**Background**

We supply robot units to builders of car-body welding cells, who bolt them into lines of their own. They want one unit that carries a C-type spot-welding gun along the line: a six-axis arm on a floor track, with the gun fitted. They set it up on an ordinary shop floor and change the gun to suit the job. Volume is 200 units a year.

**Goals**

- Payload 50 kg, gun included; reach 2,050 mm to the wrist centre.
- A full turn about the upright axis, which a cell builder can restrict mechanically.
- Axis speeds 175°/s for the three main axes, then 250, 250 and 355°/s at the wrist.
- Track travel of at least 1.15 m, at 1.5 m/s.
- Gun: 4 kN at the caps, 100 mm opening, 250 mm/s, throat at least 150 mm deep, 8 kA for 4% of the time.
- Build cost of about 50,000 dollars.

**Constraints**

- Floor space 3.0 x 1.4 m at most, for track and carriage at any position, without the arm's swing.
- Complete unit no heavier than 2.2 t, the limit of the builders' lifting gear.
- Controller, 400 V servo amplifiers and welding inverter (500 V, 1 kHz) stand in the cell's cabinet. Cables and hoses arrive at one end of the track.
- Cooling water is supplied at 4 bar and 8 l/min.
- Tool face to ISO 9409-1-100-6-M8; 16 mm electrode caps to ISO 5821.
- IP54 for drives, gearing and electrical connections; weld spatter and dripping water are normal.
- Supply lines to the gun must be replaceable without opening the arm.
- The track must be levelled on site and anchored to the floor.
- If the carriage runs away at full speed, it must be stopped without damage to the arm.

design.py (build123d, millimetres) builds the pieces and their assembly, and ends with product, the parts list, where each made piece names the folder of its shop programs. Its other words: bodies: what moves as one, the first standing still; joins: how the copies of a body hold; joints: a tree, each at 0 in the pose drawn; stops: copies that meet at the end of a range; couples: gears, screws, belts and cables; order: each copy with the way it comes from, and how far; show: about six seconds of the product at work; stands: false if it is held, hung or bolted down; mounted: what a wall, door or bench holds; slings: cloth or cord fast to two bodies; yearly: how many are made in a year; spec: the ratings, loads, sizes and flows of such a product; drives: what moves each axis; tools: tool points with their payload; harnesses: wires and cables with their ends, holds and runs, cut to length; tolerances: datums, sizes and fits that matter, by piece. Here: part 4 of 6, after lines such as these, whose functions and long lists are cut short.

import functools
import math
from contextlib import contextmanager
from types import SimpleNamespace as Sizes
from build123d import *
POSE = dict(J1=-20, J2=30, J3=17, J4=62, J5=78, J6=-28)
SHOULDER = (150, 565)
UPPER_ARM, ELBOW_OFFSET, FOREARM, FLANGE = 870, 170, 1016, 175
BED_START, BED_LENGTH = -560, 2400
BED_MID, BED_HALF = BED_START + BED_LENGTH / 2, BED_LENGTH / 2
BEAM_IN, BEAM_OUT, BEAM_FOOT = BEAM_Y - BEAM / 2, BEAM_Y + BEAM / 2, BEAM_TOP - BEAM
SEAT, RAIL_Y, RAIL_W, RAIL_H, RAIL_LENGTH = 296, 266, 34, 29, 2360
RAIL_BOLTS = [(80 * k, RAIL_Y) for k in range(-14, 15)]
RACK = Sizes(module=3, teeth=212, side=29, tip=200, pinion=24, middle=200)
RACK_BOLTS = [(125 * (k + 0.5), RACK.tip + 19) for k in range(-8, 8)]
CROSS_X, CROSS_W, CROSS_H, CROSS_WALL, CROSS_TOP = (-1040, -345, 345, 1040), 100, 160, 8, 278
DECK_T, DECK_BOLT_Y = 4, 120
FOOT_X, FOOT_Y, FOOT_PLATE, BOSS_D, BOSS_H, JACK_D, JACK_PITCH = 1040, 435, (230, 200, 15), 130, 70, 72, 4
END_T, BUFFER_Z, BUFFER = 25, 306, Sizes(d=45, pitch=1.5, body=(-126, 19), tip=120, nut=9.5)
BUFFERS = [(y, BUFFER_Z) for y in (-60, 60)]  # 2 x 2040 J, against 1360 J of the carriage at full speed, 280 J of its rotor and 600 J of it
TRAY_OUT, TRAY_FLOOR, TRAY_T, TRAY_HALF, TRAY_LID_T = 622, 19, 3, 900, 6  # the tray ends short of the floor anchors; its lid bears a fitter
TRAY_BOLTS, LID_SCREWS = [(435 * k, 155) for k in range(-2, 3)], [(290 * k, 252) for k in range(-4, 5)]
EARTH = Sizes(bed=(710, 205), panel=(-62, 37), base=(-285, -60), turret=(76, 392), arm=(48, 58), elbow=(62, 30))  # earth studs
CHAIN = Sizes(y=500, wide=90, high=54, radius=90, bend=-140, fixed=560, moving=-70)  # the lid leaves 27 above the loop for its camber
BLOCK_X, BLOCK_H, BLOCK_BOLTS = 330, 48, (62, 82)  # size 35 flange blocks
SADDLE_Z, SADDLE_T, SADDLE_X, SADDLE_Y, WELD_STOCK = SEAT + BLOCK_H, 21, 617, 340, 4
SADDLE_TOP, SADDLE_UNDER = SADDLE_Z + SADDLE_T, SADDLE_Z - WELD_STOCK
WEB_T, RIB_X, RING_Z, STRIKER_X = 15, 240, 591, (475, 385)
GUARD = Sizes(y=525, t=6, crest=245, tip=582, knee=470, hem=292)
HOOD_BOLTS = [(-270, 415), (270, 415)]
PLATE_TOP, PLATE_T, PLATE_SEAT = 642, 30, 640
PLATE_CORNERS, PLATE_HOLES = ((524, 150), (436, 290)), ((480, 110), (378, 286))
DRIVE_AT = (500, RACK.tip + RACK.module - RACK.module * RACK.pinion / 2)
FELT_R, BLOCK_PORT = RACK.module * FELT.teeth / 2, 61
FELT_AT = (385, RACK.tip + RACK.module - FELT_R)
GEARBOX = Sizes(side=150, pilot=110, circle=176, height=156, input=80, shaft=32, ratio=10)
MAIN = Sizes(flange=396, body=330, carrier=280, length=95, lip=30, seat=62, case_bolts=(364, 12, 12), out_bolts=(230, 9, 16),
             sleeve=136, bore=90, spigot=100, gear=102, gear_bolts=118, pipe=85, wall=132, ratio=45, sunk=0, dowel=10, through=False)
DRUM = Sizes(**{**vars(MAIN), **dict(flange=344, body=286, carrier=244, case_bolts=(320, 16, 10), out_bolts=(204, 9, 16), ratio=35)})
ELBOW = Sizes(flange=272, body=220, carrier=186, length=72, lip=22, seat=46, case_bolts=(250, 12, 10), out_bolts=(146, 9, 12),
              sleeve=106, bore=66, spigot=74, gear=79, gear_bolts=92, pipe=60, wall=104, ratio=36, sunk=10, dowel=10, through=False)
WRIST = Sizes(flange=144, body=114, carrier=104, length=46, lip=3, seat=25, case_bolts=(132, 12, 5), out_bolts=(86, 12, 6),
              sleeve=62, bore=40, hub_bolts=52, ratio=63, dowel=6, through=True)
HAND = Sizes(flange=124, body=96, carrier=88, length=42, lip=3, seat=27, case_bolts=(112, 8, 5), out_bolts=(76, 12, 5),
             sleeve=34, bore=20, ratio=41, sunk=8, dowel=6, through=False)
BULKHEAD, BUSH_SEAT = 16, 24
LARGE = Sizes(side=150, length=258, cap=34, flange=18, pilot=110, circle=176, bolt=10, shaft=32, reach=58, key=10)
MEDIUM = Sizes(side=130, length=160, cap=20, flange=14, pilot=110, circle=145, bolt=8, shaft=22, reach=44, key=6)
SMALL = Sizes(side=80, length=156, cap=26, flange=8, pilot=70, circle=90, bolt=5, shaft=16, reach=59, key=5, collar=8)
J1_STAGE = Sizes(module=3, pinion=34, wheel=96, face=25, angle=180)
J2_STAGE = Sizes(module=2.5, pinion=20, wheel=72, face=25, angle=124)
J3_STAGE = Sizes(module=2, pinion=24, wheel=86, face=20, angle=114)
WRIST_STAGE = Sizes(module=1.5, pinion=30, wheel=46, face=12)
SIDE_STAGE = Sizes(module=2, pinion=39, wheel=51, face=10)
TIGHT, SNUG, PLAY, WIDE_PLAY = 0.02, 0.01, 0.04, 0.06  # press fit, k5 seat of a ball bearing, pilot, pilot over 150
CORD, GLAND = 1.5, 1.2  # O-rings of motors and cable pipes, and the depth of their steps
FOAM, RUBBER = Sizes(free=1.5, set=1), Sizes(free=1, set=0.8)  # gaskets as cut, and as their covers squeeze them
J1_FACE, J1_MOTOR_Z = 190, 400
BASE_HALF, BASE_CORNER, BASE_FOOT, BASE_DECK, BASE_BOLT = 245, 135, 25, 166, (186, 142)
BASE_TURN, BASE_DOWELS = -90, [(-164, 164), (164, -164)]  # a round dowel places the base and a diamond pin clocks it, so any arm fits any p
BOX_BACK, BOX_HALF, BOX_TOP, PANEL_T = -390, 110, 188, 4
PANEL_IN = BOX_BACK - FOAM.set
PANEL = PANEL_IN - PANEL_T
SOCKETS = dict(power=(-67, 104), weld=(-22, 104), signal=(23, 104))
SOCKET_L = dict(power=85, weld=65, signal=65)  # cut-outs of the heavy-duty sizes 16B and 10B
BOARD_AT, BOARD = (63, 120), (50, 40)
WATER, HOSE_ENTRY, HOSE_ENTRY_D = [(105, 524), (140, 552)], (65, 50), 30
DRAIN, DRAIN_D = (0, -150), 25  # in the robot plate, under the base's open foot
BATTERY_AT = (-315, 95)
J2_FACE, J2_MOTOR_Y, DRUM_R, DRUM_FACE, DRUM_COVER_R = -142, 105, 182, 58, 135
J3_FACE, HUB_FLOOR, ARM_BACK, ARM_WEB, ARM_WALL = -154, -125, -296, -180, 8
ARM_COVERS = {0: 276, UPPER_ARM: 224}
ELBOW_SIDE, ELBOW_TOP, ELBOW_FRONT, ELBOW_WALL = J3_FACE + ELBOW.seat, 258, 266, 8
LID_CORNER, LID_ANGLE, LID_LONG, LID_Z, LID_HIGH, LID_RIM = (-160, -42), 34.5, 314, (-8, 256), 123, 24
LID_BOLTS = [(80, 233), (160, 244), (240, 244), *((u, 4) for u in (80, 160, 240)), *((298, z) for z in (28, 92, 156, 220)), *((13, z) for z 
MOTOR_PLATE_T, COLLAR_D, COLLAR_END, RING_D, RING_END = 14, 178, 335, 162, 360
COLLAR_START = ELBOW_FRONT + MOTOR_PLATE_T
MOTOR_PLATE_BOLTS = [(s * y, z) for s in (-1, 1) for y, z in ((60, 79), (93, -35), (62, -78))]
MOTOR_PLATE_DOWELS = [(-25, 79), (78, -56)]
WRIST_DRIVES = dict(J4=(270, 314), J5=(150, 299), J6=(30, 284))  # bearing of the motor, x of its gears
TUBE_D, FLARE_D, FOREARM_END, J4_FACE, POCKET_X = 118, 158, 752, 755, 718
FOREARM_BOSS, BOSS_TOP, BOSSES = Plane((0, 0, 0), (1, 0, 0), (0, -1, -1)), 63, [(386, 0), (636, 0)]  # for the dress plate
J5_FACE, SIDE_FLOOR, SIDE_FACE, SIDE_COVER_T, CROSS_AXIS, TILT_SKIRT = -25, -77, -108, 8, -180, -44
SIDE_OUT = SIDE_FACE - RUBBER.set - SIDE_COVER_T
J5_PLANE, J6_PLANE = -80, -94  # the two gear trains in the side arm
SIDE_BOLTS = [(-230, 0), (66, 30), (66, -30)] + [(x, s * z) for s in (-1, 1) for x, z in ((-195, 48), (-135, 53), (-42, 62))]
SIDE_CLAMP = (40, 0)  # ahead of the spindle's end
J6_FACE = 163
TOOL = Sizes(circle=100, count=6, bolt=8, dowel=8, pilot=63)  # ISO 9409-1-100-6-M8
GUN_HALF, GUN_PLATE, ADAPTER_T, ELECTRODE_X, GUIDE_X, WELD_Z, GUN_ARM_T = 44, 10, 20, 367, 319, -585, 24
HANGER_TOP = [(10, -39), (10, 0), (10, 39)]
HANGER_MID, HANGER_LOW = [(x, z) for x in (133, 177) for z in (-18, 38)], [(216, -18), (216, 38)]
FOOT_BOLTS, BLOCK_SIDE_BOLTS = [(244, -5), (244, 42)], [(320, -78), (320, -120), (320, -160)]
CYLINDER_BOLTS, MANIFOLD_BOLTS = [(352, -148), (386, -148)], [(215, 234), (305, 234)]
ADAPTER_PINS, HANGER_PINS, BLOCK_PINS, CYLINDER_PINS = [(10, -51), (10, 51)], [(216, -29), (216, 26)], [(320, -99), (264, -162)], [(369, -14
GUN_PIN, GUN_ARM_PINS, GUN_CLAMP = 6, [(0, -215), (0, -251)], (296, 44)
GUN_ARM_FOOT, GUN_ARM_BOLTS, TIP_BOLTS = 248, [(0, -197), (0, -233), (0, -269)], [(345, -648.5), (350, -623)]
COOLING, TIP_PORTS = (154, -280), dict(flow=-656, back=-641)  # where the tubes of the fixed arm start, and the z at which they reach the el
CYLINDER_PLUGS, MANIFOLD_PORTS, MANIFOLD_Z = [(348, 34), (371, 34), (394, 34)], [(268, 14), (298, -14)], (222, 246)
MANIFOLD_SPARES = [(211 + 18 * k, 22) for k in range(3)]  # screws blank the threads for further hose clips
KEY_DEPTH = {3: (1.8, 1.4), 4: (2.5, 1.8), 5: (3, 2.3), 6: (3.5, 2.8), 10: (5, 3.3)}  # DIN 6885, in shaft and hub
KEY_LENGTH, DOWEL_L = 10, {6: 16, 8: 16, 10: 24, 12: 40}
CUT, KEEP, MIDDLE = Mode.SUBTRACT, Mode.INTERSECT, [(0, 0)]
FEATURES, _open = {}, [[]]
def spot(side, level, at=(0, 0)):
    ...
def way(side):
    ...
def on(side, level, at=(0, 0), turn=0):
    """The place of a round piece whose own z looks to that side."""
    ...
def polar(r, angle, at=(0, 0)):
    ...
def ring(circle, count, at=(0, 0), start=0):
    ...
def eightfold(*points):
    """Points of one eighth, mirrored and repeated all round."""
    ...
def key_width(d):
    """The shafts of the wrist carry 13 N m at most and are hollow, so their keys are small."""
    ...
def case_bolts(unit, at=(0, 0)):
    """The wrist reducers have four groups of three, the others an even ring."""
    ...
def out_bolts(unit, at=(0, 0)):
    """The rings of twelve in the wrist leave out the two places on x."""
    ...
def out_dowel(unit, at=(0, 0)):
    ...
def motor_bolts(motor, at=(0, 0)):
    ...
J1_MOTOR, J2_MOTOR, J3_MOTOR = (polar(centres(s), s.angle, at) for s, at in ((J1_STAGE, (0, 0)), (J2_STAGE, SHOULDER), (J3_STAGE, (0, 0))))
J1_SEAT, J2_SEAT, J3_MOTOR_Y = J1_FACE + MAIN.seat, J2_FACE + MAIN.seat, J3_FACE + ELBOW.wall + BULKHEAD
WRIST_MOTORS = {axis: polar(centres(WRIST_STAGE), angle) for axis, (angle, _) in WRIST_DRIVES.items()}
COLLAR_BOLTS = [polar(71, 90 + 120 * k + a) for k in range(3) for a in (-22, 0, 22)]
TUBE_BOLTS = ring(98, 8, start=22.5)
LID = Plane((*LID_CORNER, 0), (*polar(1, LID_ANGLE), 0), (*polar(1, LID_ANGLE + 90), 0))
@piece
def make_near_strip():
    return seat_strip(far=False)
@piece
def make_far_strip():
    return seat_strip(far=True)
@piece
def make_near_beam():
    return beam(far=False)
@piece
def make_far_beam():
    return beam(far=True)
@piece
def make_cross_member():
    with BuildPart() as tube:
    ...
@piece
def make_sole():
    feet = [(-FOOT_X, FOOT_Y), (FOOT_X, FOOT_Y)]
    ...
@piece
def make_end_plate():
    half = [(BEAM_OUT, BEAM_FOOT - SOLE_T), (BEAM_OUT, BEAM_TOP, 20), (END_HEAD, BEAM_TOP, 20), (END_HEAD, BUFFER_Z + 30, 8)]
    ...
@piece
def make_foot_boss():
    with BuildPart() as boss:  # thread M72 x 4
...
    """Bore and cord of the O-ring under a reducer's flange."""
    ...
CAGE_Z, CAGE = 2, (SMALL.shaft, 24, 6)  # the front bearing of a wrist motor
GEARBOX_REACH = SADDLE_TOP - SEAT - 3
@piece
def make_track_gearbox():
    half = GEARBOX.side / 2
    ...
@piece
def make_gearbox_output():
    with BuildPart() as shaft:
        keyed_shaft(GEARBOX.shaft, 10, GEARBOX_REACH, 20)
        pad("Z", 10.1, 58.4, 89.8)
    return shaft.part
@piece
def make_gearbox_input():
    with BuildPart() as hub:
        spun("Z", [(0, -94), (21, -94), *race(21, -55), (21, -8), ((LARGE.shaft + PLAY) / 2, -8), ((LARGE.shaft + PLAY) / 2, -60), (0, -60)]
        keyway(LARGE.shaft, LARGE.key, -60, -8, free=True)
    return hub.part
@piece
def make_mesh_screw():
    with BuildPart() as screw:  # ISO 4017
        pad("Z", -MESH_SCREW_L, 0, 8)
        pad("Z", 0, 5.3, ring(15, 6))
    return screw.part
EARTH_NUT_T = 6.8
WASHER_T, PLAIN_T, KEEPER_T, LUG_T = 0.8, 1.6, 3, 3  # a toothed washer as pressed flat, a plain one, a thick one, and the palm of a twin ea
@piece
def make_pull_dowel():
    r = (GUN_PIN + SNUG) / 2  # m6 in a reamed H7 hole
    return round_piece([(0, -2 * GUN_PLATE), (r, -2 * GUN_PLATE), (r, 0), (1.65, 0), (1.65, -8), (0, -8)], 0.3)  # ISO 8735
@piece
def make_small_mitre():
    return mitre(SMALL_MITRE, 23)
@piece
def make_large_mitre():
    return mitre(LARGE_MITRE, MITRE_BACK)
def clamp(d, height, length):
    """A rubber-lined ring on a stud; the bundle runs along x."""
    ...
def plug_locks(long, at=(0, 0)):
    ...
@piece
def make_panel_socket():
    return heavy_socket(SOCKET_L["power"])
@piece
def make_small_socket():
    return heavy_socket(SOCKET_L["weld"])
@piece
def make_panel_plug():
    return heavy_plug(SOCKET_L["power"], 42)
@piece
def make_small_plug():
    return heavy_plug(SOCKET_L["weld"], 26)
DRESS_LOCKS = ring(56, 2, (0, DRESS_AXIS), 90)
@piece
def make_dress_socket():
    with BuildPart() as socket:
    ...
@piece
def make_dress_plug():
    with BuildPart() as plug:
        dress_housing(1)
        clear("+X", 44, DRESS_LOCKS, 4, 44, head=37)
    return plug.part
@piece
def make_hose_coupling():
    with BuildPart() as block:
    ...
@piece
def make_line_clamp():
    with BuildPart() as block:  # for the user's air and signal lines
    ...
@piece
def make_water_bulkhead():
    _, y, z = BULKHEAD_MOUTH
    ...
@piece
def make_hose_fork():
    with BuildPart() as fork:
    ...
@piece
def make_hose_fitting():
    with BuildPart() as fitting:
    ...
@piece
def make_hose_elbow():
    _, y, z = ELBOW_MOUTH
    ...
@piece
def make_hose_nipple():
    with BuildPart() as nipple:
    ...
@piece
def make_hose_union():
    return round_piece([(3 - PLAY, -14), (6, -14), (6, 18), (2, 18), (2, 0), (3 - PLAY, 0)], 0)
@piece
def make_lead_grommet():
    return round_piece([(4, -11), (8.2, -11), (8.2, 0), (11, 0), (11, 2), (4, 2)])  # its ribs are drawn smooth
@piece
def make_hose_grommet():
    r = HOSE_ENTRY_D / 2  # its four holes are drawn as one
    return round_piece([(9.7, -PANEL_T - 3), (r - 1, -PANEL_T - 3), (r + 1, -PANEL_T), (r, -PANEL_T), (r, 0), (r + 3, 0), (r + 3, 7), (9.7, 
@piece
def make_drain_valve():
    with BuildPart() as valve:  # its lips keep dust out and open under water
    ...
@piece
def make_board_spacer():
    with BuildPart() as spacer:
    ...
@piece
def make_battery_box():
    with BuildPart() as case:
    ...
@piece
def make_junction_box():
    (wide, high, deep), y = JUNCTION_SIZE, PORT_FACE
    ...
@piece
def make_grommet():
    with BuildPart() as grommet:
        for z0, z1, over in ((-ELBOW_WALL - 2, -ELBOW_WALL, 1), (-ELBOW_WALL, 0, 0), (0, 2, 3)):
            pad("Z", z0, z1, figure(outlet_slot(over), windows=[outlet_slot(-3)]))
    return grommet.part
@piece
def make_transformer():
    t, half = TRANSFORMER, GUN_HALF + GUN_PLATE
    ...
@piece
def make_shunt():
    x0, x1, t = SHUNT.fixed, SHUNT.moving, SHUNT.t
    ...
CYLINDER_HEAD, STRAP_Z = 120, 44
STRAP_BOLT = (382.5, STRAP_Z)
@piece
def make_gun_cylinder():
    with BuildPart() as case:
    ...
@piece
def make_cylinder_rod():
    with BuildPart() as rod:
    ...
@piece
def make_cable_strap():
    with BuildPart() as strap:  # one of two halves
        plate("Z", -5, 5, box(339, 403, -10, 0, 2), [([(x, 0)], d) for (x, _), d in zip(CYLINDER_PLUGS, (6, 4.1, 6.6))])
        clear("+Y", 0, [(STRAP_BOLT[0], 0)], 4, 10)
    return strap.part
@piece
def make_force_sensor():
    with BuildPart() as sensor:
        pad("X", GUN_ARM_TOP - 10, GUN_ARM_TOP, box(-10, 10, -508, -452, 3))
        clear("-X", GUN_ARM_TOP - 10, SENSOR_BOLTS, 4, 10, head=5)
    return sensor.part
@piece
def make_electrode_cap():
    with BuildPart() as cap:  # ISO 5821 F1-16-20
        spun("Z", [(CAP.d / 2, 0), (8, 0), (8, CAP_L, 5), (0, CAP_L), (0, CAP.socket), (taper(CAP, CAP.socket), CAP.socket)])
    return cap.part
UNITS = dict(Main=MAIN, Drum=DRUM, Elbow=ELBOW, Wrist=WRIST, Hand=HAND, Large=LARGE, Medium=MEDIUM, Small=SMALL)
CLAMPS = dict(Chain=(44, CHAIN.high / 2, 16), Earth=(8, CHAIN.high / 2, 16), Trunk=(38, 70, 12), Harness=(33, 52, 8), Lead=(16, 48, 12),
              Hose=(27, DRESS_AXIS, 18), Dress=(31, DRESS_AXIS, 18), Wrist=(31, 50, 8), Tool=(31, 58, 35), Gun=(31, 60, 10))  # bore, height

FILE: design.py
@functools.cache
def make_unit(build, size):
    """One part of a bought reducer, motor or clamp of that size."""
    _open.append([])
    part = build(*CLAMPS[size]) if build is clamp else build(UNITS[size])
    FEATURES[build, size] = _open.pop()
    return part


# ================================================================ where each copy goes, in the order of assembly
# All screws are set with threadlocker; those of the reducers are class 12.9. Bare flanges that close a grease bath, the screws that pass through one, and the
# grease plugs are laid in anaerobic sealant, which isn't drawn
PLACES, BODIES, JOINS, EARTH_STUDS, _steps = {}, {"bed": []}, [], {}, [[]]
SITE = Rot(0, 0, -90)  # the track is drawn along x, and stands along -y
WORLD, HALF_TURN = Location(), Rot(0, 0, 180)
BED = Pos(BED_MID, 0, 0)
BASE = Pos(0, 0, PLATE_SEAT) * Rot(0, 0, BASE_TURN)
TURRET = BASE * Rot(0, 0, POSE["J1"])
ARM = TURRET * Pos(SHOULDER[0], 0, SHOULDER[1]) * Rot(0, POSE["J2"], 0)
HOUSING = ARM * Pos(0, 0, UPPER_ARM) * Rot(0, POSE["J3"], 0)
TUBE = HOUSING * Pos(0, 0, ELBOW_OFFSET)
ROLL = TUBE * Pos(FOREARM, 0, 0) * Rot(POSE["J4"], 0, 0)
TILT = ROLL * Rot(0, POSE["J5"], 0)
GUN = TILT * Pos(FLANGE, 0, 0) * Rot(POSE["J6"], 0, 0)


def point(frame, *xyz):
    return [round(v, 3) for v in (SITE * frame * Pos(*xyz)).position]


def heading(frame, side):
    side = way(side) if isinstance(side, (str, Plane)) else Vector(side).normalized()
    return [round(v, 6) for v in (SITE * frame * Pos(side)).position - (SITE * frame).position]


def place(name, body, *places):
    known = PLACES.setdefault(name, [])
    copies = [f"{name}-{len(known) + k + 1}" for k in range(len(places))]
    known += places
    BODIES.setdefault(body, []).extend(copies)
    return copies


def step(copies, frame=None, side="+Z", travel=100):
    _steps[-1].append({"put": copies, **({"from": heading(frame, side), "travel": travel} if _steps[-1] else {})})


def round_corner(frame, *moves):
    """The last step takes several straight moves, counted from its place outward."""
    _steps[-1][-1] = {"put": _steps[-1][-1]["put"], "path": [[round(v * Vector(move).length, 4) for v in heading(frame, move)] for move in moves]}


def fit(name, body, at, side="+Z", travel=100, **joins):
    """Puts one copy at its place, coming from that side of its own, and joins it to others."""
    copy, = place(name, body, at)
    step([copy], at, side, travel)
    JOINS.extend([copy, other, how] for how, others in joins.items() for other in ([others] if isinstance(others, str) else others))
    return copy


def unit(parts, at, side="+Z", travel=150):
    """Puts the parts (name, body, turn) of one bought unit in together."""
    copies = [place(name, body, at * Rot(0, 0, turn))[0] for name, body, turn in parts]
    step(copies, at, side, travel)
    return copies


@contextmanager
def group(name, frame, side, travel):
    _steps.append([])
    yield
    steps = _steps.pop()
    _steps[-1].append({"group": name, "steps": steps})
    step(["@" + name], frame, side, travel)


def screws(body, frame, side, level, points, m, length, travel=12):
    step(place(f"Screw M{m}x{length}", body, *(frame * on(side, level, p) for p in points)), frame, side, length + travel)


def waist_screws(body, frame, side, level, points, m, length, sunk=0):
    """Screws round a waist, which are brought in from the side."""
    for p in points:
        screws(body, frame, side, level, [p], m, length)
        round_corner(frame, way(side) * (length + sunk + 2), spot(side, 0, p).normalized() * 250)


def plugs(body, frame, side, level, points, m):
    step(place(f"Grease plug M{m}", body, *(frame * on(side, level, p) for p in points)), frame, side, 20)


def set_screw(body, frame, side, tip, at):
    fit("Set screw M5", body, frame * on(side, tip, at) * Pos(0, 0, 6), travel=20)


def motor_seal(size, body, at):
    fit(f"O-ring {UNITS[size].pilot}", body, at * Pos(0, 0, -GLAND / 2), travel=20)


def dowel(d, body, frame, side, level, at, into):
    """A pin that stands half in this face."""
    fit(f"Dowel {d}", body, frame * on(side, level, at) * Pos(0, 0, -DOWEL_L[d] / 2), travel=DOWEL_L[d], press=into)


def diamond_pin(d, body, frame, side, level, at, into, pivot=(0, 0), name=None):
    """It clocks a piece about the pilot or round dowel at pivot: its lands lie across the line between the two."""
    here = spot(side, level, at)
    fit(name or f"Diamond pin {d}", body, frame * Location(Plane(here, way(side).cross(here - spot(side, level, pivot)), way(side))), travel=DOWEL_L[d], press=into)


def pin_pair(d, body, frame, side, level, points, into):
    dowel(d, body, frame, side, level, points[0], into)
    diamond_pin(d, body, frame, side, level, points[1], into, points[0])


def gun_pins(side, level, points, into):
    """Once the joint is aligned and screwed tight, its holes are reamed through both pieces. The pins are driven in flush from outside, with retaining compound; each has a thread for a puller."""
    for at in points:
        fit("Pull dowel", "gun", GUN * on(side, level, at), travel=25, press=into)


def blanks(body, frame, side, level, points, m):
    step(place(f"Button screw M{m}", body, *(frame * on(side, level, p) for p in points)), frame, side, 20)


def washered(body, frame, side, level, points, m, length, travel=12):
    step(place(f"Washer M{m}", body, *(frame * on(side, level, p) for p in points)), frame, side, travel)
    screws(body, frame, side, level + (PLAIN_T if side[0] == "+" else -PLAIN_T), points, m, length, travel)


def earth_stud(name, body, frame, side, level):
    """A screw that clamps a lug on a toothed washer, on a spot that is left bare."""
    at = frame * on(side, level, getattr(EARTH, name))
    fit("Toothed washer", body, at, travel=14)
    EARTH_STUDS[name] = fit("Earth stud", body, at * Pos(0, 0, WASHER_T + LUG_T), travel=14), at * Pos(0, 0, WASHER_T)


def keys(body, shaft, seats):
    for d, z in seats:
        fit(f"Key {key_width(d)}", body, shaft * Pos(d / 2 - KEY_DEPTH[key_width(d)][0], 0, z), "+X", 6)


BEARING_PARTS = ("inner", "outer", "cage")
BEARINGS = {6900: (10, 22, 6), 6901: (12, 24, 6), 6201: (12, 32, 10), 6004: (20, 42, 12), 6008: (40, 68, 15), 6207: (35, 72, 17), 6909: (45, 68, 12),
            6910: (PINION_BEARING.bore, PINION_BEARING.outside, PINION_BEARING.wide)}


def bearing(number, at, inner, outer, travel=60, cage=None):
    """inner and outer: the body, and the copy on which that ring sits."""
    rings = unit([(f"Bearing {number} {part}", body, 0) for part, body in zip(BEARING_PARTS, (inner[0], outer[0], cage or outer[0]))], at, "+Z", travel)
    JOINS.extend([copy, seat[1], "press"] for copy, seat in zip(rings, (inner, outer)))


def meshed(wheel_turn, wheel_teeth, bearing_angle, count):
    """The turn at which a gear of count teeth meshes with a wheel from which it lies at bearing_angle."""
    return bearing_angle + 180 - (180 - (bearing_angle - wheel_turn) * wheel_teeth) % 360 / count


def rack_turn(x, r):
    """The turn at which a pinion of pitch radius r meshes with the rack."""
    return 90 + math.degrees((x - BED_MID - RACK.middle) / r)


def reducer(size, at, case, carrier, hub, turns=(0, 0, 0), side="+Z", travel=150):
    names = (f"{size} reducer {part}" for part in ("case", "carrier", "input"))
    unit(list(zip(names, (case, carrier, hub), turns)), at, side, travel)
    fit(f"{size} O-ring", case, at * Pos(0, 0, UNITS[size].seat - 0.3 * seal_size(UNITS[size])[1]), travel=travel)


def geared_reducer(axis, size, at, case, carrier, turn, stage):
    sizes = UNITS[size]
    with group(f"{axis} reducer", at, "-Z", 150):
        reducer(size, at, case, carrier, f"{axis} input", (0, turn, 0))
        fit(f"{axis} centre gear", f"{axis} input", at * Pos(0, 0, sizes.gear))
        screws(f"{axis} input", at, "+Z", sizes.gear + 10, ring(sizes.gear_bolts, 6), 6, 20)
        fit(f"O-ring {sizes.pipe + 20}", carrier, at * Pos(0, 0, 5 - GLAND / 2), "-Z", 20)
        fit("Elbow pipe" if sizes is ELBOW else "Cable pipe", carrier, at, "-Z", 170)


def motor(size, body, rotor, at, case_turn, rotor_turn):
    unit([(f"{size} motor", body, case_turn), (f"{size} rotor", rotor, rotor_turn)], at)


def motor_screws(size, body, at, length):
    sizes = UNITS[size]
    for points in [[p] for p in motor_bolts(sizes)] if sizes is LARGE else [motor_bolts(sizes)]:
        screws(body, at, "+Z", sizes.flange, points, sizes.bolt, length)
        if sizes is LARGE:  # past the ears of its cap
            round_corner(at, (0, 0, length + 2), Vector(*points[0]).normalized() * 4, (0, 0, sizes.length))


def nutted_clamp(size, body, at, sheet):
    fit(f"{size} clamp", body, at, travel=20)
    fit("Lock nut M8", body, at * on("-Z", -sheet), travel=14)


def retain(name, body, at, size):
    fit(name, body, at, travel=60)
    screws(body, at, "+Z", size.seat + RETAINER_T, ring(size.circle, 3), 3, 8)


# ---------------------------------------------------------------- track; all welds are MAG fillets
# The foot plates are anchored first, from a template and with nothing above them; then the bed is set on them and levelled.
FEET = [half * Pos(x, FOOT_Y, 0) for half in (BED, BED * HALF_TURN) for x in (-FOOT_X, FOOT_X)]
step(place("Foot plate", "bed", *FEET))
with group("bed frame", WORLD, "+Z", 100):
    fit("Far beam", "bed", BED)
    members = [fit("Cross member", "bed", BED * Pos(x, 0, 0), "-Y", weld="Far beam-1") for x in CROSS_X]
    fit("Near beam", "bed", BED * HALF_TURN, "+Y", weld=members)
    for half, name in ((BED, "Far"), (BED * HALF_TURN, "Near")):
        sole = fit("Sole", "bed", half, "-Z", 50, weld=f"{name} beam-1")
        for x in (-FOOT_X, FOOT_X):
            fit("Foot boss", "bed", half * Pos(x, FOOT_Y, BEAM_FOOT), weld=sole)
        fit(f"{name} strip", "bed", half, weld=f"{name} beam-1")
        fit("End plate", "bed", half * Pos(BED_HALF, 0, 0), "+X", weld=["Far beam-1", "Near beam-1"])
    for foot in FEET:
        fit("Jack screw", "bed", foot, travel=220)
        fit("Lock ring", "bed", foot * Pos(0, 0, BEAM_FOOT + BOSS_H))
for foot in FEET:
    screws("bed", foot, "+Z", JACK_SEAT, MIDDLE, 12, 120, 120)
fit("Deck", "bed", BED)
screws("bed", BED, "+Z", CROSS_TOP + DECK_T, DECK_BOLTS, 6, 12)
for half in (BED, BED * HALF_TURN):
    fit("Rail", "bed", half)
    screws("bed", half, "+Z", SEAT + RAIL_H - 10, RAIL_BOLTS, 8, 35)
    for at in BUFFERS:  # each is screwed into the end plate and locked from outside
        fit("Buffer", "bed", half * on("-X", BED_HALF, at), "-Z", 155)
        fit("Buffer nut", "bed", half * on("+X", BED_HALF + END_T, at), travel=110)
fit("Rack", "bed", BED * Pos(RACK.middle, 0, 0))
screws("bed", BED * Pos(RACK.middle, 0, 0), "+Z", SEAT + RACK.side - 10, RACK_BOLTS, 8, 35)
for x in (BLOCK_X, -BLOCK_X):
    step(place("Guide block", "carriage", *(Pos(x, y, SEAT) for y in (RAIL_Y, -RAIL_Y))), WORLD, "-X", x - BED_START + 60)
with group("chain tray", BED, "+Y", 100):
    fit("Chain tray", "bed", BED)
    fit("Energy chain", "bed", WORLD, travel=300)
    screws("bed", WORLD, "+Z", TRAY_FLOOR + 4, CHAIN_BOLTS, 6, 16)
    for at in CHAIN_BOLTS:
        fit("Lock nut M6", "bed", on("-Z", TRAY_FLOOR - TRAY_T, at), travel=12)
    for size, at in (*(("Chain", at) for at in TRAY_CLAMPS), ("Earth", EARTH_CLAMP)):
        nutted_clamp(size, "bed", on("+Z", TRAY_FLOOR, at), TRAY_T)
screws("bed", BED, "+Y", BEAM_OUT + TRAY_T, TRAY_BOLTS, 8, 16)
earth_stud("bed", "bed", BED, "+Y", BEAM_OUT)

# ---------------------------------------------------------------- carriage
with group("carriage frame", WORLD, "+Z", 200):
    fit("Saddle", "carriage", WORLD)
    for x, _ in MESH_SCREWS:
        fit("Mesh lug", "carriage", Pos(x, 0, 0), weld="Saddle-1")
    for half, x in zip((WORLD, HALF_TURN), STRIKER_X):
        fit("Striker", "carriage", half * Pos(x, 0, 0), "-Z", weld="Saddle-1")
        fit("Rib", "carriage", half * Pos(RIB_X, 0, 0), weld="Saddle-1")
    for y, _ in HOOD_BOLTS:
        fit("Hood post", "carriage", Pos(SADDLE_X, y, 0), weld="Saddle-1")
    for half, guard in ((WORLD, "Far guard"), (HALF_TURN, "Near guard")):
        cheek = fit("Cheek", "carriage", half * Pos(0, SADDLE_Y, 0), "+Y", weld=["Saddle-1", "Rib-1", "Rib-2"])
        slopes = [fit("Guard slope", "carriage", half * Pos(0, SADDLE_Y + WEB_T + SLOPE_W / 2, 0) * end, weld=cheek) for end in (WORLD, HALF_TURN)]
        fit(guard, "carriage", Pos(0, GUARD.y - GUARD.t if half is WORLD else -GUARD.y, 0), "+Y" if half is WORLD else "-Y", weld=slopes)
    fit("Top ring", "carriage", WORLD, weld=["Rib-1", "Rib-2", "Guard slope-1", "Guard slope-2", "Guard slope-3", "Guard slope-4"])
    FELT_WHEEL = on("+Z", SADDLE_UNDER, FELT_AT, rack_turn(FELT_AT[0], FELT_R))
    step(place("Felt axle", "carriage", on("-Z", SADDLE_UNDER, FELT_AT)) + place("Felt pinion", "felt pinion", FELT_WHEEL), WORLD, "-Z", 60)
screws("carriage", WORLD, "+Z", SADDLE_TOP, SADDLE_BOLTS, 10, 35, 280)
for at in MESH_SCREWS:
    with group(f"mesh screw at {at[0]}", WORLD, "-Y", 45):
        fit("Mesh screw", "carriage", on("-Y", DRIVE_AT[1] - GEARBOX.side / 2 - MESH_SCREW_L, at))
        fit("Nut M8", "carriage", on("-Y", MESH_LUG_Y, at), "-Z", 45)
    round_corner(WORLD, (0, -45, 0), (250, 0, 0))
DRIVE = on("+Z", SADDLE_TOP, DRIVE_AT)
TRACK_MOTOR = DRIVE * on("-Y", -GEARBOX.side / 2, (0, GEARBOX.input))
PINION_R = RACK.module * RACK.pinion / 2
PINION_TURN = rack_turn(DRIVE_AT[0], PINION_R)
with group("track drive", WORLD, "+Z", 45):
    unit([("Track gearbox", "carriage", 0), ("Gearbox output", "track pinion", PINION_TURN)], DRIVE)
    _steps[-1][-1]["put"] += place("Gearbox input", "track rotor", TRACK_MOTOR)
    fit("Track pinion", "track pinion", DRIVE * on("+Z", -GEARBOX_REACH, turn=PINION_TURN), "-Z", 40, press="Gearbox output-1")
    motor("Large", "carriage", "track rotor", TRACK_MOTOR, 180, 0)
    motor_screws("Large", "carriage", TRACK_MOTOR, 35)
round_corner(WORLD, (0, 0, GEARBOX_REACH + 0.5), (500, 0, 0))
washered("carriage", WORLD, "+Z", SADDLE_TOP + 16, GEARBOX_BOLTS, 10, 35, 280)
fit("Lead clamp", "carriage", on("+Z", SADDLE_TOP, SADDLE_CLAMP), travel=12)
for x, y in GREASE_POINTS:  # each is changed from the end of the carriage, past the drive
    fit("Lubricator", "carriage", on("+Z", SADDLE_TOP, (x, y)))
    round_corner(WORLD, (0, 0, 25), (0, math.copysign(SADDLE_Y - 40, y) - y, 0), (math.copysign(140, x), 0, 0), (0, 0, 300))
with group("chain arm", WORLD, "+Y", 220):
    fit("Chain arm", "carriage", WORLD)
    fit("Chain bracket", "carriage", WORLD, "-Y")
    screws("carriage", WORLD, "+Z", CHAIN_ARM_TOP + 4, BRACKET_BOLTS, 6, 10)
    nutted_clamp("Chain", "carriage", on("+Z", CHAIN_ARM_TOP, (CHAIN.moving + CHAIN_CLAMP, CHAIN.y)), GUARD.t)
    nutted_clamp("Chain", "carriage", on("+Y", CHAIN_LEG + GUARD.t / 2, LEG_CLAMP), GUARD.t)
round_corner(WORLD, (50, 0, 0), (0, 220, 0))
screws("carriage", WORLD, "+Y", GUARD.y + GUARD.t, CHAIN_ARM_BOLTS, 6, 12)
for at in WATER:
    bulkhead = fit("Water bulkhead", "carriage", on("+Y", GUARD.y, at, 90), travel=25)
    through_window = (0, -50, 0), (-at[0], 0, 0), (0, 0, 200)
    fit("Nut M16", "carriage", on("-Y", GUARD.y - GUARD.t, at))
    round_corner(WORLD, *through_window)
    fit("Hose fork", "carriage", on("-Y", GUARD.y - 18, at), press=bulkhead)  # the push-in collet bites on its stem
    round_corner(WORLD, *through_window)
with group("robot plate", WORLD, "+Z", 100):
    fit("Drain valve", "carriage", on("-Z", PLATE_TOP - PLATE_T, DRAIN), travel=20, press=fit("Robot plate", "carriage", WORLD))
screws("carriage", WORLD, "+Z", PLATE_TOP - 17, eightfold(*PLATE_HOLES), 16, 35)

# ---------------------------------------------------------------- arm
J1_AT, J2_AT, J3_AT = TURRET * on("+Z", J1_FACE), TURRET * on("+Y", J2_FACE, SHOULDER), HOUSING * on("+Y", J3_FACE)
J1_DRIVE, J2_DRIVE, J3_DRIVE = TURRET * on("+Z", J1_MOTOR_Z, J1_MOTOR), TURRET * on("+Y", J2_MOTOR_Y, J2_MOTOR), HOUSING * on("+Y", J3_MOTOR_Y, J3_MOTOR)
CLAMP_AT = dict(base=BASE * on("+Z", 12, BASE_CLAMP), turret=TURRET * on("+Y", J2_FACE + MAIN.wall + BULKHEAD, TURRET_CLAMP, -55),
                arm=ARM * on("-Y", ARM_WEB, HUB_CLAMP, 75), elbow=HOUSING * on("+Y", J3_MOTOR_Y, ELBOW_CLAMP, -72))
pin_pair(12, "carriage", BASE, "+Z", 0, BASE_DOWELS, "Robot plate-1")
with group("base and turret", WORLD, "+Z", 100):
    fit("Turret", "turret", TURRET)
    for axis, size, at, carrier, turn, stage in (("J1", "Main", J1_AT, "carriage", -POSE["J1"], J1_STAGE), ("J2", "Drum", J2_AT, "upper arm", POSE["J2"], J2_STAGE)):
        fit("Lip seal 85", "turret", at * Pos(0, 0, MAIN.wall), "-Z", press="Turret-1")
        geared_reducer(axis, size, at, "turret", carrier, turn, stage)
        screws("turret", at, "-Z", MAIN.lip, case_bolts(UNITS[size])[2 * (axis == "J1"):], UNITS[size].case_bolts[2], 50)
    fit("Stop dog", "turret", J1_AT * Pos(0, 0, MAIN.lip), "-Z")
    screws("turret", J1_AT, "-Z", MAIN.lip - DOG_T, case_bolts(MAIN)[:2], 12, 65)
    with group("base", BASE, "-Z", 100):  # each link takes its pin on the bench, over an anvil, so that no reducer's bearing is pressed on
        fit("Base", "carriage", BASE)
        diamond_pin(MAIN.dowel, "carriage", BASE, "+Z", J1_FACE, *out_dowel(MAIN), "Base-1")
    earth_stud("base", "carriage", BASE, "+Z", 12)
    round_corner(BASE, (0, 0, 30), (-150, 0, 0))
    screws("carriage", BASE, "-Z", BASE_DECK, out_bolts(MAIN), 16, 50)
    fit("Pipe bush", "carriage", BASE * on("-Z", BASE_DECK), travel=200, snap="Base-1")
    fit("Trunk clamp", "carriage", CLAMP_AT["base"])
    round_corner(BASE, (0, 0, 30), (-250, 0, 0))
    fit("Lead grommet", "carriage", BASE * on("+Y", 12 - BOX_HALF, BATTERY_AT), press="Base-1")
    round_corner(BASE, (0, 40, 0), (-150, 0, 0))
blanks("carriage", BASE, "+X", RIB_FACE, RIB_BOLTS, 10)
waist_screws("carriage", BASE, "+Z", BASE_FOOT, eightfold(BASE_BOLT), 16, 50, STOCK)
for axis, at, stage, hand, sockets in (("J1", J1_DRIVE, J1_STAGE, 1, 90), ("J2", J2_DRIVE, J2_STAGE, -1, 180)):
    turn = meshed(0, stage.wheel, hand * stage.angle, stage.pinion)
    motor_seal("Large", "turret", at)
    with group(f"{axis} motor", at, "+Z", 180):
        motor("Large", "turret", f"{axis} rotor", at, sockets, turn)
        pinion = at * on("-Z", -LARGE.reach, turn=-turn)
        with group(f"{axis} pinion", pinion, "+Z", 60):
            fit(f"{axis} pinion", f"{axis} rotor", pinion)
            if axis == "J2":
                bearing(6910, pinion * on("-Z", J2_COLLAR), ("J2 rotor", "J2 pinion-1"), ("turret", "Turret-1"), 100)
        screws(f"{axis} rotor", at, "-Z", -LARGE.reach - 14, MIDDLE, 8, 30)
    motor_screws("Large", "turret", at, 35)
fit("Harness clamp", "turret", CLAMP_AT["turret"], travel=12)
earth_stud("turret", "turret", TURRET, "+Y", J2_FACE + MAIN.wall + BULKHEAD)
with group("upper arm", ARM, "-Y", 100):
    fit("Upper arm", "upper arm", ARM)
    for sizes, face, at in ((DRUM, J2_FACE, (0, 0)), (ELBOW, J3_FACE, (0, UPPER_ARM))):
        diamond_pin(sizes.dowel, "upper arm", ARM, "+Y", face, *out_dowel(sizes, at), "Upper arm-1", at)
for name, stop in STOPS.items():
    fit(f"{name} stop pad", "turret", TURRET * on(stop_seat(stop), 0), travel=20)
    screws("turret", TURRET, stop_seat(stop), STOP_PAD_BACK, STOP_PAD_BOLTS, 6, 16, 26)
for name, z in (("Pipe bush", 0), ("Elbow bush", UPPER_ARM)):
    fit(name, "upper arm", ARM * on("-Y", ARM_WEB, (0, z)), travel=150, snap="Upper arm-1")
screws("upper arm", ARM, "-Y", ARM_WEB, out_bolts(DRUM), 16, 65)
fit("Harness clamp", "upper arm", CLAMP_AT["arm"], travel=12)
earth_stud("arm", "upper arm", ARM, "-Y", ARM_WEB)
with group("elbow", HOUSING, "+Y", 100):
    fit("Elbow housing", "elbow", HOUSING)
    fit("Lip seal 60", "elbow", J3_AT * Pos(0, 0, ELBOW.wall), "-Z", press="Elbow housing-1")
    geared_reducer("J3", "Elbow", J3_AT, "elbow", "upper arm", -POSE["J3"], J3_STAGE)
    screws("elbow", J3_AT, "-Z", ELBOW.lip + ELBOW.sunk, case_bolts(ELBOW), 10, 30)
    motor_seal("Medium", "elbow", J3_DRIVE)
    with group("J3 motor", J3_DRIVE, "+Z", 200):
        turn = meshed(0, J3_STAGE.wheel, -J3_STAGE.angle, J3_STAGE.pinion)
        motor("Medium", "elbow", "J3 rotor", J3_DRIVE, 0, turn)
        pinion = J3_DRIVE * on("+Z", 2 - MEDIUM.reach, turn=turn)
        fit("J3 pinion", "J3 rotor", pinion, "-Z", 60)
        set_screw("J3 rotor", pinion, "-X", -(MEDIUM.shaft + TIGHT) / 2, (0, J3_STAGE.face + 2 + HUB_L / 2))
    motor_screws("Medium", "elbow", J3_DRIVE, 25)
    fit("Harness clamp", "elbow", CLAMP_AT["elbow"], travel=12)
    earth_stud("elbow", "elbow", HOUSING, "+Y", J3_MOTOR_Y)
    fit("Grommet", "elbow", HOUSING * on("+Z", ELBOW_TOP, OUTLET), travel=20, snap="Elbow housing-1")
screws("upper arm", ARM, "-Y", ARM_WEB, out_bolts(ELBOW, (0, UPPER_ARM)), 12, 45)

# The wrist is built on the bench with its three shafts; the forearm and the gear case slide on over them.
MITRES = ROLL * on("-X", CROSS_AXIS)
WRIST_MOTOR_AT = {axis: TUBE * on("-X", ELBOW_FRONT, at) for axis, at in WRIST_MOTORS.items()}
TRAINS = {}
for axis, first in (("J5", 180 / LARGE_MITRE.teeth), ("J6", 180 / SMALL_MITRE.teeth)):
    idler = meshed(first, SIDE_STAGE.pinion, 0, SIDE_STAGE.wheel)
    turns = first, idler, meshed(idler, SIDE_STAGE.wheel, 0, SIDE_STAGE.pinion)
    TRAINS[axis] = Sizes(last=turns[2], at=[ROLL * on("-Y", 0, (CROSS_AXIS * (2 - k) / 2, 0), turn) for k, turn in enumerate(turns)])
HAND_TURN = 180 / SMALL_MITRE.teeth - TRAINS["J6"].last - POSE["J5"]
HAND_SHAFT = TILT * on("+X", 0, turn=HAND_TURN)


def spindle_in(sleeve_copy, sleeve_body, body, at):
    """The J6 spindle with its mitre, in the bearings of a J5 sleeve."""
    spindle = f"Spindle-{len(PLACES.get('Spindle', [])) + 1}"
    fit("Needle bearing 12", sleeve_body, at * Pos(0, 0, LARGE_MITRE.front), "-Z", 20, press=sleeve_copy)
    with group(body, at, "-Z", 120):
        fit("Spindle", body, at)
        fit("Thrust bearing", body, at * Pos(0, 0, SMALL_MITRE.end), "-Z", 30)
        keys(body, at, SPINDLE_KEYS[:1])
        fit("Small mitre", body, at, "-Z", 30, press=spindle)
    bearing(6901, at * Pos(0, 0, SLEEVE_END - 6), (body, spindle), (sleeve_body, sleeve_copy))


pin_pair(8, "elbow", TUBE, "+X", ELBOW_FRONT, MOTOR_PLATE_DOWELS, "Elbow housing-1")
with group("forearm and wrist", TUBE, "+X", 200):
    fit("Wrist body", "wrist", ROLL)
    fit("Idler pin", "wrist", ROLL * on("-Y", SIDE_FLOOR, (CROSS_AXIS / 2, 0)), press="Wrist body-1")
    with group("inner shafts", MITRES, "+Z", 100):
        fit("J5 shaft", "J5 shaft", MITRES)
        fit("Needle bearing 12", "J5 shaft", MITRES * Pos(0, 0, LARGE_MITRE.front), "-Z", 20, press="J5 shaft-1")
        keys("J5 shaft", MITRES, [SHAFTS["J5"].key])
        with group("J5 drive mitre", MITRES, "-Z", 40):
            fit("Large mitre", "J5 shaft", MITRES, press="J5 shaft-1")
            bearing(6207, MITRES * Pos(0, 0, MITRE_BACK), ("J5 shaft", "Large mitre-1"), ("wrist", "Wrist body-1"))
        with group("J6 shaft", MITRES, "-Z", 600):
            fit("J6 shaft", "J6 shaft", MITRES)
            fit("Thrust bearing", "J6 shaft", MITRES * Pos(0, 0, SMALL_MITRE.end), "-Z", 30)
            keys("J6 shaft", MITRES, [SHAFTS["J6"].key])
            fit("Small mitre", "J6 shaft", MITRES, "-Z", 30, press="J6 shaft-1")
    fit("Bearing spacer", "wrist", MITRES, travel=520)
    at = TRAINS["J5"].at[0]
    with group("cross shafts", at, "+Z", 120):
        fit("Cross sleeve", "J5 cross", at)
        bearing(6207, at * Pos(0, 0, MITRE_HUB), ("J5 cross", "Cross sleeve-1"), ("wrist", "Wrist body-1"))
        fit("Gear spacer", "J5 cross", at * Pos(0, 0, CROSS_RETAINER.seat), travel=40)
        keys("J5 cross", at, CROSS_KEYS)
        with group("J5 driven mitre", at, "-Z", 40):
            fit("Large mitre", "J5 cross", at, press="Cross sleeve-1")
            bearing(6207, at * Pos(0, 0, MITRE_BACK), ("J5 cross", "Large mitre-2"), ("wrist", "Wrist body-1"))
        spindle_in("Cross sleeve-1", "J5 cross", "J6 cross", TRAINS["J6"].at[0])
    retain("Cross retainer", "wrist", ROLL * on("-Y", 0, (CROSS_AXIS, 0)), CROSS_RETAINER)
    J4_AT, J5_AT, J6_AT = TUBE * on("-X", J4_FACE), ROLL * on("-Y", J5_FACE), TILT * on("-X", J6_FACE)
    diamond_pin(WRIST.dowel, "wrist", ROLL, "-X", WRIST_BACK, *out_dowel(WRIST), "Wrist body-1")
    reducer("Wrist", J4_AT, "elbow", "wrist", "J4 shaft", (0, -POSE["J4"], -POSE["J4"]), travel=520)
    screws("wrist", ROLL, "-X", WRIST_BACK - 28, out_bolts(WRIST), 6, 40)
    with group("tilt housing", ROLL, "+Y", 150):
        fit("Tilt housing", "tilt", TILT)
        with group("hand shaft", HAND_SHAFT, "+Z", 150):
            fit("Hand shaft", "J6 input", HAND_SHAFT)
            for side, z, cage in (("-Z", J6_BEARINGS[0] + 12, "J6 input by J5"), ("+Z", J6_BEARINGS[1], None)):
                bearing(6004, HAND_SHAFT * on(side, z), ("J6 input", "Hand shaft-1"), ("tilt", "Tilt housing-1"), cage=cage)
            keys("J6 input", HAND_SHAFT, HAND_KEYS)
            fit("Small mitre", "J6 input", HAND_SHAFT, "-Z", 30, press="Hand shaft-1")
        retain("Hand retainer", "tilt", TILT * on("+X", 0), HAND_RETAINER)
        diamond_pin(WRIST.dowel, "tilt", TILT, "-Y", J5_FACE, *out_dowel(WRIST), "Tilt housing-1")
        reducer("Wrist", J5_AT, "wrist", "tilt", "J5 input", (0, -POSE["J5"], TRAINS["J5"].last))
        screws("tilt", TILT, "-Y", J5_FACE - 28, out_bolts(WRIST), 6, 40)
        with group("J6 reducer", TILT, "+X", 60):
            reducer("Hand", J6_AT, "tilt", "gun", "J6 input", (0, -POSE["J6"], -HAND_TURN))
        screws("tilt", J6_AT, "-Z", HAND.lip + HAND.sunk, case_bolts(HAND), 5, 25)
        with group("tool flange", GUN, "+X", 100):
            fit("Tool flange", "gun", GUN * on("+X", J6_FACE - FLANGE))
            diamond_pin(HAND.dowel, "gun", GUN, "-X", J6_FACE - FLANGE, *out_dowel(HAND), "Tool flange-1")
            diamond_pin(TOOL.dowel, "gun", GUN, "+X", 0, *TOOL_DOWEL, "Tool flange-1")
        screws("gun", GUN, "+X", -6, out_bolts(HAND), 5, 16)
    screws("wrist", J5_AT, "+Z", WRIST.seat + 12, case_bolts(WRIST), 5, 20)
    at = TRAINS["J5"].at[2]
    with group("tilt shafts", at, "+Z", 120):
        fit("Tilt sleeve", "J5 input", at, press="Wrist reducer input-2")
        keys("J5 input", at, TILT_KEYS)
        spindle_in("Tilt sleeve-1", "J5 input", "J6 through", TRAINS["J6"].at[2])
    screws("J5 input", at, "+Z", TILT_FLANGE.seat + TILT_FLANGE.t, TILT_FLANGE.bolts, 4, 12)
    for axis, plane, ends in (("J5", J5_PLANE, (("J5 cross", "Cross sleeve-1"), ("J5 input", "Tilt sleeve-1"))), ("J6", J6_PLANE, (("J6 cross", "Spindle-1"), ("J6 through", "Spindle-2")))):
        for (body, shaft), at in zip(ends, TRAINS[axis].at[::2]):
            keys(body, at, SPINDLE_KEYS[1:] * (axis == "J6"))
            fit(f"{axis} side gear", body, at * Pos(0, 0, -plane), travel=40, press=shaft)
        at = TRAINS[axis].at[1] * Pos(0, 0, -plane)
        with group(f"{axis} idler", at, "+Z", 40):
            bearing(6201, at, ("wrist", "Idler pin-1"), (f"{axis} idler", fit("Idler", f"{axis} idler", at)))
        fit("Idler spacer", "wrist", at * Pos(0, 0, SIDE_STAGE.face), travel=40)
    fit("Side gasket", "wrist", ROLL, "-Y")
    fit("Side cover", "wrist", ROLL, "-Y")
    screws("wrist", ROLL, "-Y", SIDE_OUT, SIDE_BOLTS, 4, 16)
    with group("J4 shaft", MITRES, "+Z", 520):
        fit("J4 shaft", "J4 shaft", MITRES)
        for side, z in (("+Z", J4_NOSE), ("-Z", SHAFTS["J4"].rear)):
            fit("Needle bearing 25", "J4 shaft", MITRES * on(side, z), "-Z", 20, press="J4 shaft-1")
        bearing(6008, MITRES * on("-Z", J4_COLLARS[0]), ("J4 shaft", "J4 shaft-1"), ("elbow", "Forearm-1"), travel=80)
        keys("J4 shaft", MITRES, [SHAFTS["J4"].key])
    with group("forearm", TUBE, "-X", 520):
        fit("Forearm", "elbow", TUBE)
        fit("Bearing ring", "elbow", TUBE * on("+X", COLLAR_END), "-Z")
        screws("elbow", TUBE, "-X", COLLAR_END + 10, TUBE_BOLTS, 8, 30)
    waist_screws("elbow", TUBE, "-X", POCKET_X, case_bolts(WRIST), 5, 20)
    bearing(6909, MITRES * on("+Z", J4_COLLARS[1]), ("J4 shaft", "J4 shaft-1"), ("elbow", "Bearing ring-1"), travel=90)  # by a dolly on both rings
    for axis in WRIST_DRIVES:
        keys(f"{axis} shaft", MITRES, [wheel_key(axis)])
        fit(f"{axis} wheel", f"{axis} shaft", MITRES * Pos(0, 0, WHEEL_STOP[axis]), travel=60, press=f"{axis} shaft-1")
    fit("Gear case", "elbow", TUBE * on("+X", COLLAR_START), "-Z")
    pin_pair(6, "elbow", TUBE, "-X", COLLAR_START + 2, DOWELS, "Gear case-1")
    with group("motor plate", TUBE, "-X", 80):
        fit("Motor plate", "elbow", TUBE)
        bearing(6900, MITRES * on("-Z", SHAFTS["J6"].rear), ("J6 shaft", "J6 shaft-1"), ("elbow", "Motor plate-1"))
    waist_screws("elbow", TUBE, "+X", RING_END - 12, COLLAR_BOLTS, 8, 80, 12)
    for axis, (angle, x) in WRIST_DRIVES.items():
        at, turn = WRIST_MOTOR_AT[axis], meshed(-POSE["J4"], WRIST_STAGE.wheel, -angle, WRIST_STAGE.pinion)
        motor_seal("Small", "elbow", at)
        with group(f"{axis} motor", at, "+Z", 80):
            motor("Small", "elbow", f"{axis} rotor", at, 0, turn)
            _steps[-1][-1]["put"] += place("Motor cage", "elbow" if axis == "J4" else f"{axis} rotor by J4", at * Pos(0, 0, CAGE_Z))
            rotor, stack, face = f"{axis} rotor", at * Rot(0, 0, turn), ELBOW_FRONT - x - WRIST_STAGE.face
            z, pinion_l = -SMALL.collar, WRIST_STAGE.face + HUB_L
            for _ in range(3):
                name, long = ("Wrist pinion", pinion_l) if z - pinion_l == face else ("Pinion spacer", PINION_PITCH)
                z -= long
                fit(name, rotor, stack * Pos(0, 0, z), "-Z", 60)
            fit("Pinion washer", rotor, stack * on("-Z", z))
            screws(rotor, stack, "-Z", z - PINION_WASHER_T, MIDDLE, 5, 12)
        motor_screws("Small", "elbow", at, 16)
waist_screws("elbow", TUBE, "+X", COLLAR_START, MOTOR_PLATE_BOLTS, 8, 30)
DRESS = TUBE * on(FOREARM_BOSS, BOSS_TOP + DRESS_T)
SOCKET_AT, COUPLING_AT = DRESS * Pos(*DRESS_SOCKET), DRESS * Pos(*DRESS_COUPLING)
fit("Dress plate", "elbow", DRESS * Pos(0, 0, -DRESS_T))
for size, at in zip(("Hose", "Dress"), BOSSES):  # their studs hold the plate
    fit(f"{size} clamp", "elbow", DRESS * on("+Z", 0, at), travel=20)
for name, at, bolts in (("Dress socket", SOCKET_AT, DRESS_SOCKET_BOLTS), ("Hose coupling", COUPLING_AT, COUPLING_BOLTS)):
    fit(name, "elbow", at)
    screws("elbow", at, "+Z", 4, bolts, 4, 8)
fit("Dress plug", "elbow", SOCKET_AT, "+X", 15)
screws("elbow", SOCKET_AT, "+X", 7, DRESS_LOCKS, 4, 14, 40)
fit("Wrist clamp", "wrist", ROLL * on("-Y", SIDE_OUT, SIDE_CLAMP), travel=12)
plugs("turret", TURRET, "+Y", DRUM_FACE, DRUM_PLUGS, 16)
for port in (SKIRT_PLUG, SKIRT_INLET):
    plugs("turret", TURRET, *port, 16)
for side, s, at in COLLAR_PLUGS:
    plugs("elbow", TUBE * on("+X", COLLAR_START), side, s * (COLLAR_D / 2 - 1), [at], 10)
plugs("elbow", HOUSING, "+Y", J3_MOTOR_Y - 1, ELBOW_PLUGS, 10)
plugs("wrist", ROLL, "+Y", 70, [(-205, 0)], 10)
plugs("tilt", TILT, "+Y", 76, TILT_PLUGS, 10)
for side in NECK_SCREWS:
    blanks("tilt", TILT, side, NECK_R, MIDDLE, 6)

# ---------------------------------------------------------------- gun
ELECTRODES = GUN * Pos(ELECTRODE_X, 0, 0)
fit("Centring ring", "gun", GUN * on("+X", 0))
fit("Gun adapter", "gun", GUN, "+X")
screws("gun", GUN, "+X", ADAPTER_T - 11, TOOL_BOLTS, 8, 20)

with group("gun", GUN, "+X", 60):
    fit("Transformer", "gun", GUN)
    fit("Conductor", "gun", GUN, "-Z")
    washered("gun", GUN, "-Z", TRANSFORMER.front - 12, TERMINAL_BOLTS, 8, 25)
    with group("fixed arm", GUN, "-Z", 150):
        fit("Fixed arm", "gun", GUN)
        fit("Tip tube", "gun", ELECTRODES, travel=60, solder="Fixed arm-1")
        for name, side, s, z in zip(("Cooling tube", "Return tube"), ("+Y", "-Y"), (1, -1), TIP_PORTS.values()):
            with group(name.lower(), GUN, side, 30):
                tube = fit(name, "gun", GUN * on("-Y", s * COOLING_Y), solder="Fixed arm-1")
                fit("Water cup", "gun", GUN * on(side, s * CUP_FLOOR, (ELECTRODE_X, z)), "+X", 20, solder=[tube, "Fixed arm-1"])
            fit("Hose union", "gun", GUN * Pos(COOLING[0], s * COOLING_Y, COOLING[1]), travel=20, press=tube)  # its push-in collet bites on the tube
        for side, s in (("+Y", 1), ("-Y", -1)):
            fit("Tip cover", "gun", GUN * Pos(0, s * (GUN_ARM_T / 2 + 2.5) - 2.5, 0), side)
            screws("gun", GUN, side, s * (GUN_ARM_T / 2 + 5), TIP_BOLTS, 4, 14)
            points = TUBE_KEEPER + FOOT_SCREWS * (s > 0)
            step(place("Keeper washer", "gun", *(GUN * on(side, s * GUN_ARM_T / 2, at) for at in points)), GUN, side, 12)
            screws("gun", GUN, side, s * (GUN_ARM_T / 2 + KEEPER_T), TUBE_KEEPER, 4, 12)
        screws("gun", GUN, "+Y", GUN_ARM_T / 2 + KEEPER_T, FOOT_SCREWS, 4, 6)
        fit("Fixed electrode", "gun", ELECTRODES * on("+Z", TIP_FACE), travel=20, press="Fixed arm-1")
        fit("Electrode cap", "gun", ELECTRODES * on("+Z", WELD_Z - CAP_L), travel=20, press="Fixed electrode-1")
        fit("Force sensor", "gun", GUN, "-X")
        screws("gun", GUN, "-X", GUN_ARM_TOP - 5, SENSOR_BOLTS, 4, 10)
        fit("Ceramic dowel", "gun", GUN * on("+X", GUN_ARM_FOOT - DOWEL_L[10] / 2, GUN_ARM_PINS[0]), travel=20, press="Fixed arm-1")
        diamond_pin(10, "gun", GUN, "+X", GUN_ARM_FOOT, GUN_ARM_PINS[1], "Fixed arm-1", GUN_ARM_PINS[0], "Ceramic diamond pin")
        fit("Arm insulator", "gun", GUN, "+X")
        with group("arm block", GUN, "+X", 100):
            block = fit("Arm block", "gun", GUN)
            for name, side, z in (("Guide bush", "+Z", BLOCK_BACK - BUSH_L), ("Guide bush", "-Z", WIPER_Z + WIPER_L), ("Rod wiper", "-Z", WIPER_Z)):
                fit(name, "gun", GUN * Pos(GUIDE_X, 0, z), side, 150, press=block)
        for at in GUN_ARM_BOLTS:
            fit("Bolt sleeve", "gun", GUN * on("+X", BLOCK_FOOT, at))
        fit("Pressure pad", "gun", GUN, "+X")
        fit("Pressure plate", "gun", GUN, "+X")
        screws("gun", GUN, "+X", PRESSURE_SEAT + PRESSURE_T, GUN_ARM_BOLTS, 10, 60)
    with group("gun cylinder", GUN, "+X", 100):
        step(place("Gun cylinder", "gun", GUN) + place("Cylinder rod", "electrode", ELECTRODES))
        fit("Rod insulator", "electrode", ELECTRODES * Pos(0, 0, HOLDER_BACK), "-Z")
        fit("Electrode holder", "electrode", GUN, "-Z")
        fit("Rod sleeve", "electrode", ELECTRODES * on("-Z", HOLDER_WEB))
        fit("Washer M6", "electrode", ELECTRODES * on("-Z", HOLDER_WEB - 2))
        screws("electrode", ELECTRODES, "-Z", HOLDER_WEB - 2 - PLAIN_T, MIDDLE, 6, 20)
        with group("shank", ELECTRODES, "-Z", 40):
            fit("Electrode shank", "electrode", ELECTRODES, clamp="Electrode holder-1")
            fit("Shank rib", "electrode", ELECTRODES, "-X", solder="Electrode shank-1")
            fit("Water tube", "electrode", ELECTRODES, "-Z", solder="Electrode shank-1")
            for at in SHANK_PORTS:
                fit("Hose nipple", "electrode", ELECTRODES * on("-Y", SHANK_FLAT, at), travel=15)
        screws("electrode", GUN, "+Y", EAR_HALF, EAR_BOLTS, 6, 25)
        fit("Moving electrode", "electrode", ELECTRODES * on("-Z", SHANK_END), press="Electrode shank-1")
        fit("Electrode cap", "electrode", ELECTRODES * on("-Z", WELD_Z + CAP_L), press="Moving electrode-1")
        for turn, side in ((0, "+Y"), (180, "-Y")):
            fit("Cable strap", "gun", GUN * Pos(0, CYLINDER_PLUGS[0][1], STRAP_Z) * Rot(turn, 0, 0), side)
        screws("gun", GUN, "+Y", CYLINDER_PLUGS[0][1] + 10, [STRAP_BOLT], 4, 25)
    fit("Current rod", "electrode", GUN * Pos(GUIDE_X, 0, 0), travel=340, press="Electrode holder-1")
    set_screw("electrode", GUN, "+Y", ROD_D / 2, ROD_LOCK)
    fit("Rod clamp", "electrode", GUN, travel=50, clamp="Current rod-1")
    fit("Shunt", "gun", GUN, travel=300)
    for name, body, side, x, points in (("Terminal screw", "gun", "+X", SHUNT.fixed + SHUNT.t, SHUNT_BOLTS), ("Shunt screw", "electrode", "-X", SHUNT.moving - SHUNT.t, ROD_CLAMP_BOLTS)):
        for y, z in points:  # these screws are brought into the U from its sides
            fit(name, body, GUN * on(side, x, (y, z)))
            round_corner(GUN, way(side) * SHUNT_SCREW_L[name], (0, 0, -40 - z), (0, math.copysign(120, y), 0))
    for side, s in (("+Y", 1), ("-Y", -1)):
        outer = s * (GUN_HALF + GUN_PLATE)
        cheek = fit("Side plate", "gun", GUN * Pos(0, min(outer, s * GUN_HALF), 0), side)
        if s > 0:
            with group("manifold", GUN, "+Z", 100):
                fit("Water manifold", "gun", GUN)
                for name, face, z in zip(("Hose fitting", "Hose elbow"), ("-Z", "+Z"), MANIFOLD_Z):
                    for at in MANIFOLD_PORTS:
                        fit(name, "gun", GUN * on(face, z, at), travel=15)
                washered("gun", GUN, "+Z", MANIFOLD_Z[1], MANIFOLD_SPARES, 8, 16)
        screws("gun", GUN, side, outer, FOOT_BOLTS, 8, 25)
        screws("gun", GUN, side, outer, BLOCK_SIDE_BOLTS + CYLINDER_BOLTS, 10, 25)
        screws("gun", GUN, side, outer, MANIFOLD_BOLTS, 6, 20)
        gun_pins(side, outer, BLOCK_PINS + CYLINDER_PINS, cheek)
        hanger = fit("Hanger", "gun", GUN * Pos(0, min(outer, outer + s * GUN_PLATE), 0), side)
        screws("gun", GUN, side, outer + s * GUN_PLATE, HANGER_MID, 8, 25)
        screws("gun", GUN, side, outer + s * GUN_PLATE, HANGER_LOW[s < 0:], 8, 35)
        gun_pins(side, outer + s * GUN_PLATE, HANGER_PINS, hanger)
    fit("Tool clamp", "gun", GUN * on("-Y", -GUN_HALF - 2 * GUN_PLATE, HANGER_LOW[0]), travel=40)  # its stud is one of the far hanger's screws
    fit("Gun clamp", "gun", GUN * on("-Y", -GUN_HALF - GUN_PLATE, GUN_CLAMP, 90), travel=12)
    for at, x, length in zip(HEEL_BOLTS, HEEL_SEATS, (90, 30)):  # 2 x 12 kN close the return joint; the terminal screws are drawn tight after them
        washered("gun", GUN, "-X", x, [at], 8, length)
for side, s, hanger in (("+Y", 1, "Hanger-1"), ("-Y", -1, "Hanger-2")):
    screws("gun", GUN, side, s * (GUN_HALF + 2 * GUN_PLATE), HANGER_TOP, 8, 25)
    gun_pins(side, s * (GUN_HALF + 2 * GUN_PLATE), ADAPTER_PINS, hanger)

# ---------------------------------------------------------------- panel and covers, which close over the harness
fit("Panel gasket", "carriage", BASE, "-X", 40)
with group("connector panel", BASE, "-X", 80):
    fit("Connector panel", "carriage", BASE)
    SOCKET_COPIES = {name: fit("Panel socket" if name == "power" else "Small socket", "carriage", BASE * on("-X", PANEL, at)) for name, at in SOCKETS.items()}
    screws("carriage", BASE, "-X", PANEL - 4, SOCKET_BOLTS, 4, 8)
    fit("Hose grommet", "carriage", BASE * on("-X", PANEL, HOSE_ENTRY), travel=20, snap="Connector panel-1")
    # One nut locks the earth stud in the panel; the lug lies between it and a second one.
    fit("Toothed washer", "carriage", BASE * on("-X", PANEL, EARTH.panel), travel=20)
    seat = BASE * on("+X", PANEL_IN + EARTH_NUT_T, EARTH.panel)
    EARTH_STUDS["panel"] = fit("Panel stud", "carriage", BASE * on("-X", PANEL - WASHER_T, EARTH.panel), travel=40), seat
    for z in (-EARTH_NUT_T, LUG_T):
        fit("Earth nut", "carriage", seat * Pos(0, 0, z), travel=30)
    for at in BOARD_BOLTS:
        fit("Board spacer", "carriage", BASE * on("+X", PANEL_IN, at), travel=15)
    fit("Backup board", "carriage", BASE * on("+X", PANEL_IN + 10, BOARD_AT, 90))
    screws("carriage", BASE, "+X", PANEL_IN + 10 + BOARD_T, BOARD_BOLTS, 3, 6)
screws("carriage", BASE, "-X", PANEL, PANEL_BOLTS, 6, 16)
PLUG_COPIES = {name: fit("Panel plug" if name == "power" else "Small plug", "carriage", BASE * on("-X", PANEL, at), travel=20) for name, at in SOCKETS.items()}
screws("carriage", BASE, "-X", PANEL - 22, [p for name, at in SOCKETS.items() for p in plug_locks(SOCKET_L[name], at)], 4, 14, 45)
fit("Battery box", "carriage", BASE * on("-Y", -BOX_HALF, BATTERY_AT))
screws("carriage", BASE, "-Y", -BOX_HALF - 4, BATTERY_BOLTS[::2], 5, 12)
fit("Port gasket", "turret", TURRET, "+Y", 60)
fit("Port cover", "turret", TURRET, "+Y", 60)
screws("turret", TURRET, "+Y", PORT_FACE, PORT_BOLTS, 5, 12)
fit("Junction box", "turret", TURRET, "+Y")
screws("turret", TURRET, "+Y", PORT_FACE + 6, JUNCTION_BOLTS, 4, 10)
fit("Drum gasket", "turret", TURRET, "+Y")
fit("Drum cover", "turret", TURRET, "+Y")
screws("turret", TURRET, "+Y", DRUM_FACE, DRUM_COVER_BOLTS, 4, 10)
fit("Line clamp", "turret", TURRET, "+Y")
screws("turret", TURRET, "+Y", DRUM_FACE + LINE_CLAMP_H, LINE_CLAMP_BOLTS, 4, 25)
for z, name in zip(ARM_COVERS, ("Shoulder", "Arm top")):
    fit(f"{name} gasket", "upper arm", ARM * Pos(0, 0, z), "-Y")
    fit(f"{name} cover", "upper arm", ARM * Pos(0, 0, z), "-Y")
    screws("upper arm", ARM, "-Y", ARM_BACK - FOAM.set - 3, arm_cover_bolts(z), 5, 12)
for name, lift in (("Elbow gasket", 0), ("Elbow cover", FOAM.set)):
    fit(name, "elbow", HOUSING * Pos(*LID_CORNER) * Rot(0, 0, LID_ANGLE) * Pos(0, lift, 0), (*polar(1, 90 - LID_ANGLE), 0), 200)
screws("elbow", HOUSING, LID, 10 + FOAM.set, LID_BOLTS, 6, 20)
